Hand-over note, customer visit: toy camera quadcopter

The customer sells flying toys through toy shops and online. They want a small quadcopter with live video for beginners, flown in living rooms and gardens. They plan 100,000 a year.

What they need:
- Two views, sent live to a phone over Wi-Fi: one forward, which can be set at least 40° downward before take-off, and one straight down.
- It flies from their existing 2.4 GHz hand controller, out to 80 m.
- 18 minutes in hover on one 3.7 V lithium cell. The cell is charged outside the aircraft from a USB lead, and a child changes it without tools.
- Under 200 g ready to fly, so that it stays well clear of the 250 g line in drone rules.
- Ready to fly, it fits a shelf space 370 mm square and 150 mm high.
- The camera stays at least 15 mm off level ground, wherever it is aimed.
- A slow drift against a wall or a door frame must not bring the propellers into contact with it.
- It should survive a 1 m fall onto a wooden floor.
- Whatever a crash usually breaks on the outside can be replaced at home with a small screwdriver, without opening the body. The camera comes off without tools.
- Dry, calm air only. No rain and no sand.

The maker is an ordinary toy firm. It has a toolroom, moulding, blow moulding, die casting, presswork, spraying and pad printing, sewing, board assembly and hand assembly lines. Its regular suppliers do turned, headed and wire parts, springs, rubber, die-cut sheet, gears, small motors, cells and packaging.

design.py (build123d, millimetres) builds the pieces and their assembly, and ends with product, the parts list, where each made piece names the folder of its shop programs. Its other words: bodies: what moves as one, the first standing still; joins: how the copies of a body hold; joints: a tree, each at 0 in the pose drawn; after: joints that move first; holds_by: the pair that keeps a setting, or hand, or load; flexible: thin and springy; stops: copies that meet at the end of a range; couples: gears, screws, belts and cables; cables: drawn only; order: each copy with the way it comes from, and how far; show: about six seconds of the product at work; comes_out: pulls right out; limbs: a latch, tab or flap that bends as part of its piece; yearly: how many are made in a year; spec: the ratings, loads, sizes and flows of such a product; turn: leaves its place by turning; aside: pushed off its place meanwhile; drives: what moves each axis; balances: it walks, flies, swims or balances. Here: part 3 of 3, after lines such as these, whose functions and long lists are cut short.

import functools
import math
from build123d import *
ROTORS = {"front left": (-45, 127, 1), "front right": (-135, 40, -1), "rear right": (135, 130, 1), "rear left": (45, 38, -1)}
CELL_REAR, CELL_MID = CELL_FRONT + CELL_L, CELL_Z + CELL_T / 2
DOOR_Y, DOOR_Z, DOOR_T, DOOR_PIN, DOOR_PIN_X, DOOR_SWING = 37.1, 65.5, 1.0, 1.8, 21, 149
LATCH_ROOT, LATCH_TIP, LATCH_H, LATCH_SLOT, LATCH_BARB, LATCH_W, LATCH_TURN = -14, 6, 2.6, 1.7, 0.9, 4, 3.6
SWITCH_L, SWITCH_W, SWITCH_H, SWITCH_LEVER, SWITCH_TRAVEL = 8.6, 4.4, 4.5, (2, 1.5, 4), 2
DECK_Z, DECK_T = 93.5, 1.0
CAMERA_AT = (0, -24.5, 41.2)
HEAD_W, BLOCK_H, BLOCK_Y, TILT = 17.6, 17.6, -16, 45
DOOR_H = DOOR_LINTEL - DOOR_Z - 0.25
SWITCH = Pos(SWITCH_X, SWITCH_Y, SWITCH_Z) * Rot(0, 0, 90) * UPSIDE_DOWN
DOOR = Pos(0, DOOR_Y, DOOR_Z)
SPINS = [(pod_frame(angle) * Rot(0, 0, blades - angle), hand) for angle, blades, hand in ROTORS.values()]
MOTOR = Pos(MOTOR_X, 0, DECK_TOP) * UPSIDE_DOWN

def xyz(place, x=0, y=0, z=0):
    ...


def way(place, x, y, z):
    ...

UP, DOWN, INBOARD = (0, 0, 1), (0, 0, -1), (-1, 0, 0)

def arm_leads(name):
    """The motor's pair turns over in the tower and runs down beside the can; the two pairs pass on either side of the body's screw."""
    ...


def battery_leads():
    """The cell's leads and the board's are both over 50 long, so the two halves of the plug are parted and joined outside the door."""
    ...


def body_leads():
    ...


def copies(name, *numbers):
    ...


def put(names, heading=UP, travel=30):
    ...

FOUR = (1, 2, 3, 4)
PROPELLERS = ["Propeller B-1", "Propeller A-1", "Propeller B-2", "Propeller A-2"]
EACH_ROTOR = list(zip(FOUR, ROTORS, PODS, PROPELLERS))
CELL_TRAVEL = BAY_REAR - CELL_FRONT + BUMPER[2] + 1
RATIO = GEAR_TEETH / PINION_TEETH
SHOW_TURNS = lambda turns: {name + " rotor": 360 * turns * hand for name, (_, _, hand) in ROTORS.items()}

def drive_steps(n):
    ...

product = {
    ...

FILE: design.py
    "bodies": {
        "airframe": ["Lower shell-1"],
        **{name + " rotor": [propeller, f"Propeller screw-{n}", f"Rotor shaft-{n}", f"Main gear-{n}"] for n, name, _, propeller in EACH_ROTOR},
        **{name + " motor": [f"Motor shaft-{n}", f"Pinion-{n}"] for n, name, _, _ in EACH_ROTOR},
        "lens head": ["Lens head left-1", "Lens head right-1", "Head screw-1", "Lens bezel-1", "Sensor module-1"],
        "door": ["Battery door-1"],
        "cell": ["Battery-1", "Cell bumper-1", "Foam pad-2", "Foam pad-3", "Pull tab-1"],
        "switch": ["Switch lever-1"],
    },
    "joins": [
        *[[f"Bush-{k}", f"Motor carrier-{(k + 1) // 2}", "press"] for k in range(1, 9)],
        *[[f"{a}-{n}", f"{b}-{n}", "press"] for n in FOUR for a, b in (("Motor can", "Motor carrier"), ("Pinion", "Motor shaft"), ("Main gear", "Rotor shaft"))],
        *[[f"{a}-{n}", b, "snap"] for n in FOUR for a, b in (("Guard", "Upper shell-1"), ("Board damper", "Flight board-1"))], ["Camera hanger-1", "Lower shell-1", "snap"],
        *[[f"{kind} plug-{n}", f"{kind} socket-{n}", "press"] for kind, count in (("Motor", 4), ("Signal", 4), ("Switch", 1), ("Camera", 1), ("Battery", 1)) for n in range(1, count + 1)], ["Camera plug-2", "Video socket-1", "press"],
        *[[name, "Flight board-1", "solder"] for name in copies("Motor socket", *FOUR) + copies("Signal socket", *FOUR) + ["Switch socket-1", "Camera socket-1", "Aerial-1"]],
        ["Video socket-1", "Video board-1", "solder"], ["Battery socket-1", "Battery tray-1", "rests"],
        ["Foam pad-1", "Flight board-1", "glue"], *[[name, "Battery-1", "glue"] for name in ("Foam pad-2", "Foam pad-3", "Cell bumper-1", "Pull tab-1")],
        ["Sensor module-1", "Lens bezel-1", "glue"], ["Sensor module-2", "Lens bezel-2", "glue"], ["Sensor pad-1", "Sensor module-2", "glue"], ["Sensor pad-1", "Video board-1", "glue"],
    ],
    "joints": [
        *[{"name": name + " rotor", "type": "hinge", "on": "airframe", "moves": name + " rotor", "at": xyz(pod, z=DECK_Z), "axis": UP} for _, name, pod, _ in EACH_ROTOR],
        *[{"name": name + " motor", "type": "hinge", "on": "airframe", "moves": name + " motor", "at": xyz(pod * MOTOR), "axis": UP} for _, name, pod, _ in EACH_ROTOR],
        {"name": "camera tilt", "type": "hinge", "on": "airframe", "moves": "lens head", "at": CAMERA_AT, "axis": [1, 0, 0], "range": [0, TILT], "holds_by": ["Friction ring-1", "Lens head left-1"]},
        {"name": "battery door", "type": "hinge", "on": "airframe", "moves": "door", "at": xyz(DOOR), "axis": [-1, 0, 0], "range": [0, DOOR_SWING], "after": {"door latch": LATCH_TURN}, "holds_by": ["Battery door-1", "Lower shell-1"]},
        {"name": "cell change", "type": "slide", "on": "airframe", "moves": "cell", "at": [0, CELL_REAR, CELL_MID], "axis": [0, 1, 0], "range": [0, CELL_TRAVEL], "comes_out": True,
         "after": {"door latch": LATCH_TURN, "battery door": DOOR_SWING}},
        {"name": "power switch", "type": "slide", "on": "airframe", "moves": "switch", "at": xyz(SWITCH, z=SWITCH_H), "axis": [0, 1, 0], "range": [0, SWITCH_TRAVEL], "holds_by": ["Switch lever-1", "Switch body-1"]},
    ],
    "limbs": [{"name": "door latch", "of": "Battery door-1", "box": [[LATCH_ROOT + 0.2, -2, DOOR_H - LATCH_H - 0.5], [LATCH_TIP + 0.5, 6, DOOR_H + 2]], "at": xyz(DOOR, LATCH_ROOT, 0, DOOR_H - LATCH_H / 2), "axis": [0, 1, 0], "range": [0, LATCH_TURN]}],
    "stops": [
        {"joint": "camera tilt", "at": 0, "between": ["Lens head left-1", "Camera bottom-1"]}, {"joint": "camera tilt", "at": TILT, "between": ["Lens head left-1", "Camera top-1"]},
        {"joint": "battery door", "at": 0, "between": ["Battery door-1", "Battery tray-1"]}, {"joint": "battery door", "at": DOOR_SWING, "between": ["Battery door-1", "Camera top-1"]},
        *[{"joint": "power switch", "at": at, "between": ["Switch lever-1", "Switch body-1"]} for at in (0, SWITCH_TRAVEL)],
    ],
    "couples": [{"follows": name + " motor", "drive": name + " rotor", "ratio": -RATIO, "between": [f"Pinion-{n}", f"Main gear-{n}"]} for n, name, _, _ in EACH_ROTOR],
    # The motor, of 0.42 ohm, gives 0.71 mN m an ampere above 0.11 A, through 6:1 at 90%, and bears 1.6 A for good. Peak and speed are those of full throttle on a charged cell, which the controller limits to 2.4 A.
    "drives": [{"joint": name + " rotor", "by": [f"Motor can-{n}", f"Motor shaft-{n}"], "rated": 0.0057, "peak": 0.0087, "speed": 32400, "brake": False} for n, name, _, _ in EACH_ROTOR],

    # Rails: VBAT, 3.7 V and 10.3 A at full throttle, from the cell through the XT30 plug and a 20 AWG pair to J1 of the flight board. VSW, 3.7 V and 0.7 A, through Q5, which the switch on the three-way J11 turns on.
    #   2.8 V, 40 mA, from U5 for controller, radio, sensors and current amplifiers. On the video board a boost converter makes 4 V from a cell as low as 2.7 V, and regulators make 3.3 V, 450 mA, for the Wi-Fi module, and 2.8 V and 1.2 V for the image sensors.
    # Motors, 2.4 A each: MOSFETs Q1 to Q4 with flyback diodes, sockets J2 to J5 with VBAT on pin 1 of each, a thin-walled 26 AWG pair in each arm. They have no brakes or encoders.
    #   Each MOSFET stands on a 2 milliohm shunt, which an amplifier (U6 to U9, 0.2 V an ampere) reads for the controller. It holds the motor to 2.4 A, and stops all four if one stays at that limit under half duty for 0.3 s: a blocked rotor, which would draw 7 A.
    # Arm lights, 18 mA each: Q6 front and Q7 rear, sockets J6 to J9, a 30 AWG pair in each arm. Camera: J10, four cores (VSW, ground, serial out and in); each sensor on its own ribbon.
    # Gyro, accelerometer and barometer sit on the flight board's I2C bus. Stop: the switch takes the controller's supply away, and the gate resistors then hold all four motors off.
    "cables": [lead for name in ROTORS for lead in arm_leads(name)] + battery_leads() + body_leads(),
    "order": [
        *[step for n in FOUR for step in drive_steps(n)],
        {"group": "flight electronics", "steps": [{"put": ["Flight board-1"]}, put(copies("Motor socket", *FOUR) + copies("Signal socket", *FOUR) + ["Switch socket-1", "Camera socket-1", "Aerial-1"], UP, 6),
                                                  put(["Foam pad-1"] + copies("Board damper", *FOUR), UP, 6)]},
        {"group": "front lens", "steps": [{"put": ["Lens bezel-1"]}, put(["Sensor module-1"], (0, 1, 0), 10)]},
        {"group": "head", "steps": [{"put": ["Lens head left-1"]}, put(["@front lens"], (-1, 0, 0), 20), put(["Lens head right-1"], (-1, 0, 0), 15), put(["Head screw-1"], (-1, 0, 0), 20),
                                    put(["Friction ring-1"], (1, 0, 0), 5), put(["Friction ring-2"], (-1, 0, 0), 5)]},
        # The lower sensor's ribbon is latched in while the board lies open on the bench; its lens then goes into the case with the board
        {"group": "lower lens", "steps": [{"put": ["Lens bezel-2"]}, put(["Sensor module-2"], UP, 10), put(["Sensor pad-1"], UP, 6)]},
        {"group": "video electronics", "steps": [{"put": ["Video board-1"]}, put(["Video socket-1"], UP, 6), put(["@lower lens"], DOWN, 10)]},
        {"group": "camera", "steps": [{"put": ["Camera bottom-1"]}, put(["@video electronics"], UP, 25), put(["@head"], UP, 25),
                                      put(["Camera top-1"], UP, 20), put(copies("Camera screw", *FOUR), DOWN, 15), put(["Camera hanger-1"], UP, 10), put(copies("Hanger screw", 1, 2), UP, 22)]},
        {"put": ["Lower shell-1"]},
        put(copies("Light lens", *FOUR)), put(copies("Light board", *FOUR)), put(copies("Light screw", *FOUR)),
        put(["Switch body-1", "Switch lever-1"], UP, 50),
        {"put": ["Battery door-1"], "turn": {"at": xyz(DOOR), "axis": [1, 0, 0], "angle": 15}, "from": UP, "travel": 45},
        put(["Battery tray-1"], UP, 45), put(copies("Tray screw", *FOUR), UP, 35), put(["@flight electronics"]), put(copies("Board screw", *FOUR)),
        # Each geared shaft stands on the tube in its pod, and its carrier is lowered over it
        *[step for n in FOUR for step in (put([f"@geared shaft {n}"]), put([f"@drive {n}"], UP, 45))],
        put(["@camera"], (0, -1, 0), 110), put(["Camera plug-2"], (-1, 0, 0), 8),
        put(copies("Motor plug", *FOUR) + copies("Signal plug", *FOUR) + ["Switch plug-1", "Camera plug-1"], UP, 20),
        put(["Upper shell-1"], UP, 40), put(copies("Shell screw", *range(1, 13)), DOWN, 35),
        put(copies("Guard", *FOUR), UP, 40), put(copies("Guard screw", *FOUR), DOWN, 12),
        put(copies("Skid", 1, 2), DOWN, 20), put(copies("Skid screw", *FOUR), DOWN, 10),
        put(PROPELLERS, UP, 15), *[put([f"Propeller screw-{n}"], way(spin, 0, 1, 0), 10) for n, (spin, _) in zip(FOUR, SPINS)],
        {"group": "padded cell", "steps": [{"put": ["Battery-1"]}, put(["Pull tab-1"], DOWN, 25), put(copies("Foam pad", 2, 3), (0, 1, 0), 10), put(["Cell bumper-1"], (0, -1, 0), 10)]},
        {"group": "mated plug", "steps": [{"put": ["Battery socket-1"]}, put(["Battery plug-1"], (1, 0, 0), 10)]},
        *[{**put([group], (0, 1, 0), CELL_TRAVEL), "aside": {"Battery door-1": [0, 10, -DOOR_H - 2]}} for group in ("@mated plug", "@padded cell")],
    ],
    "show": [
        {"move": {"camera tilt": TILT}, "seconds": 0.9}, {"move": {"camera tilt": TILT / 3}, "seconds": 0.6},
        {"move": {"power switch": SWITCH_TRAVEL}, "seconds": 0.4}, {"light": True, "seconds": 0.4},
        {"move": SHOW_TURNS(2), "seconds": 1.2}, {"move": SHOW_TURNS(9), "seconds": 2.8, "steady": True},
    ],
    "spec": {"grams": 180, "volts": 3.7, "watts": 19, "run_hours": 0.3},
}
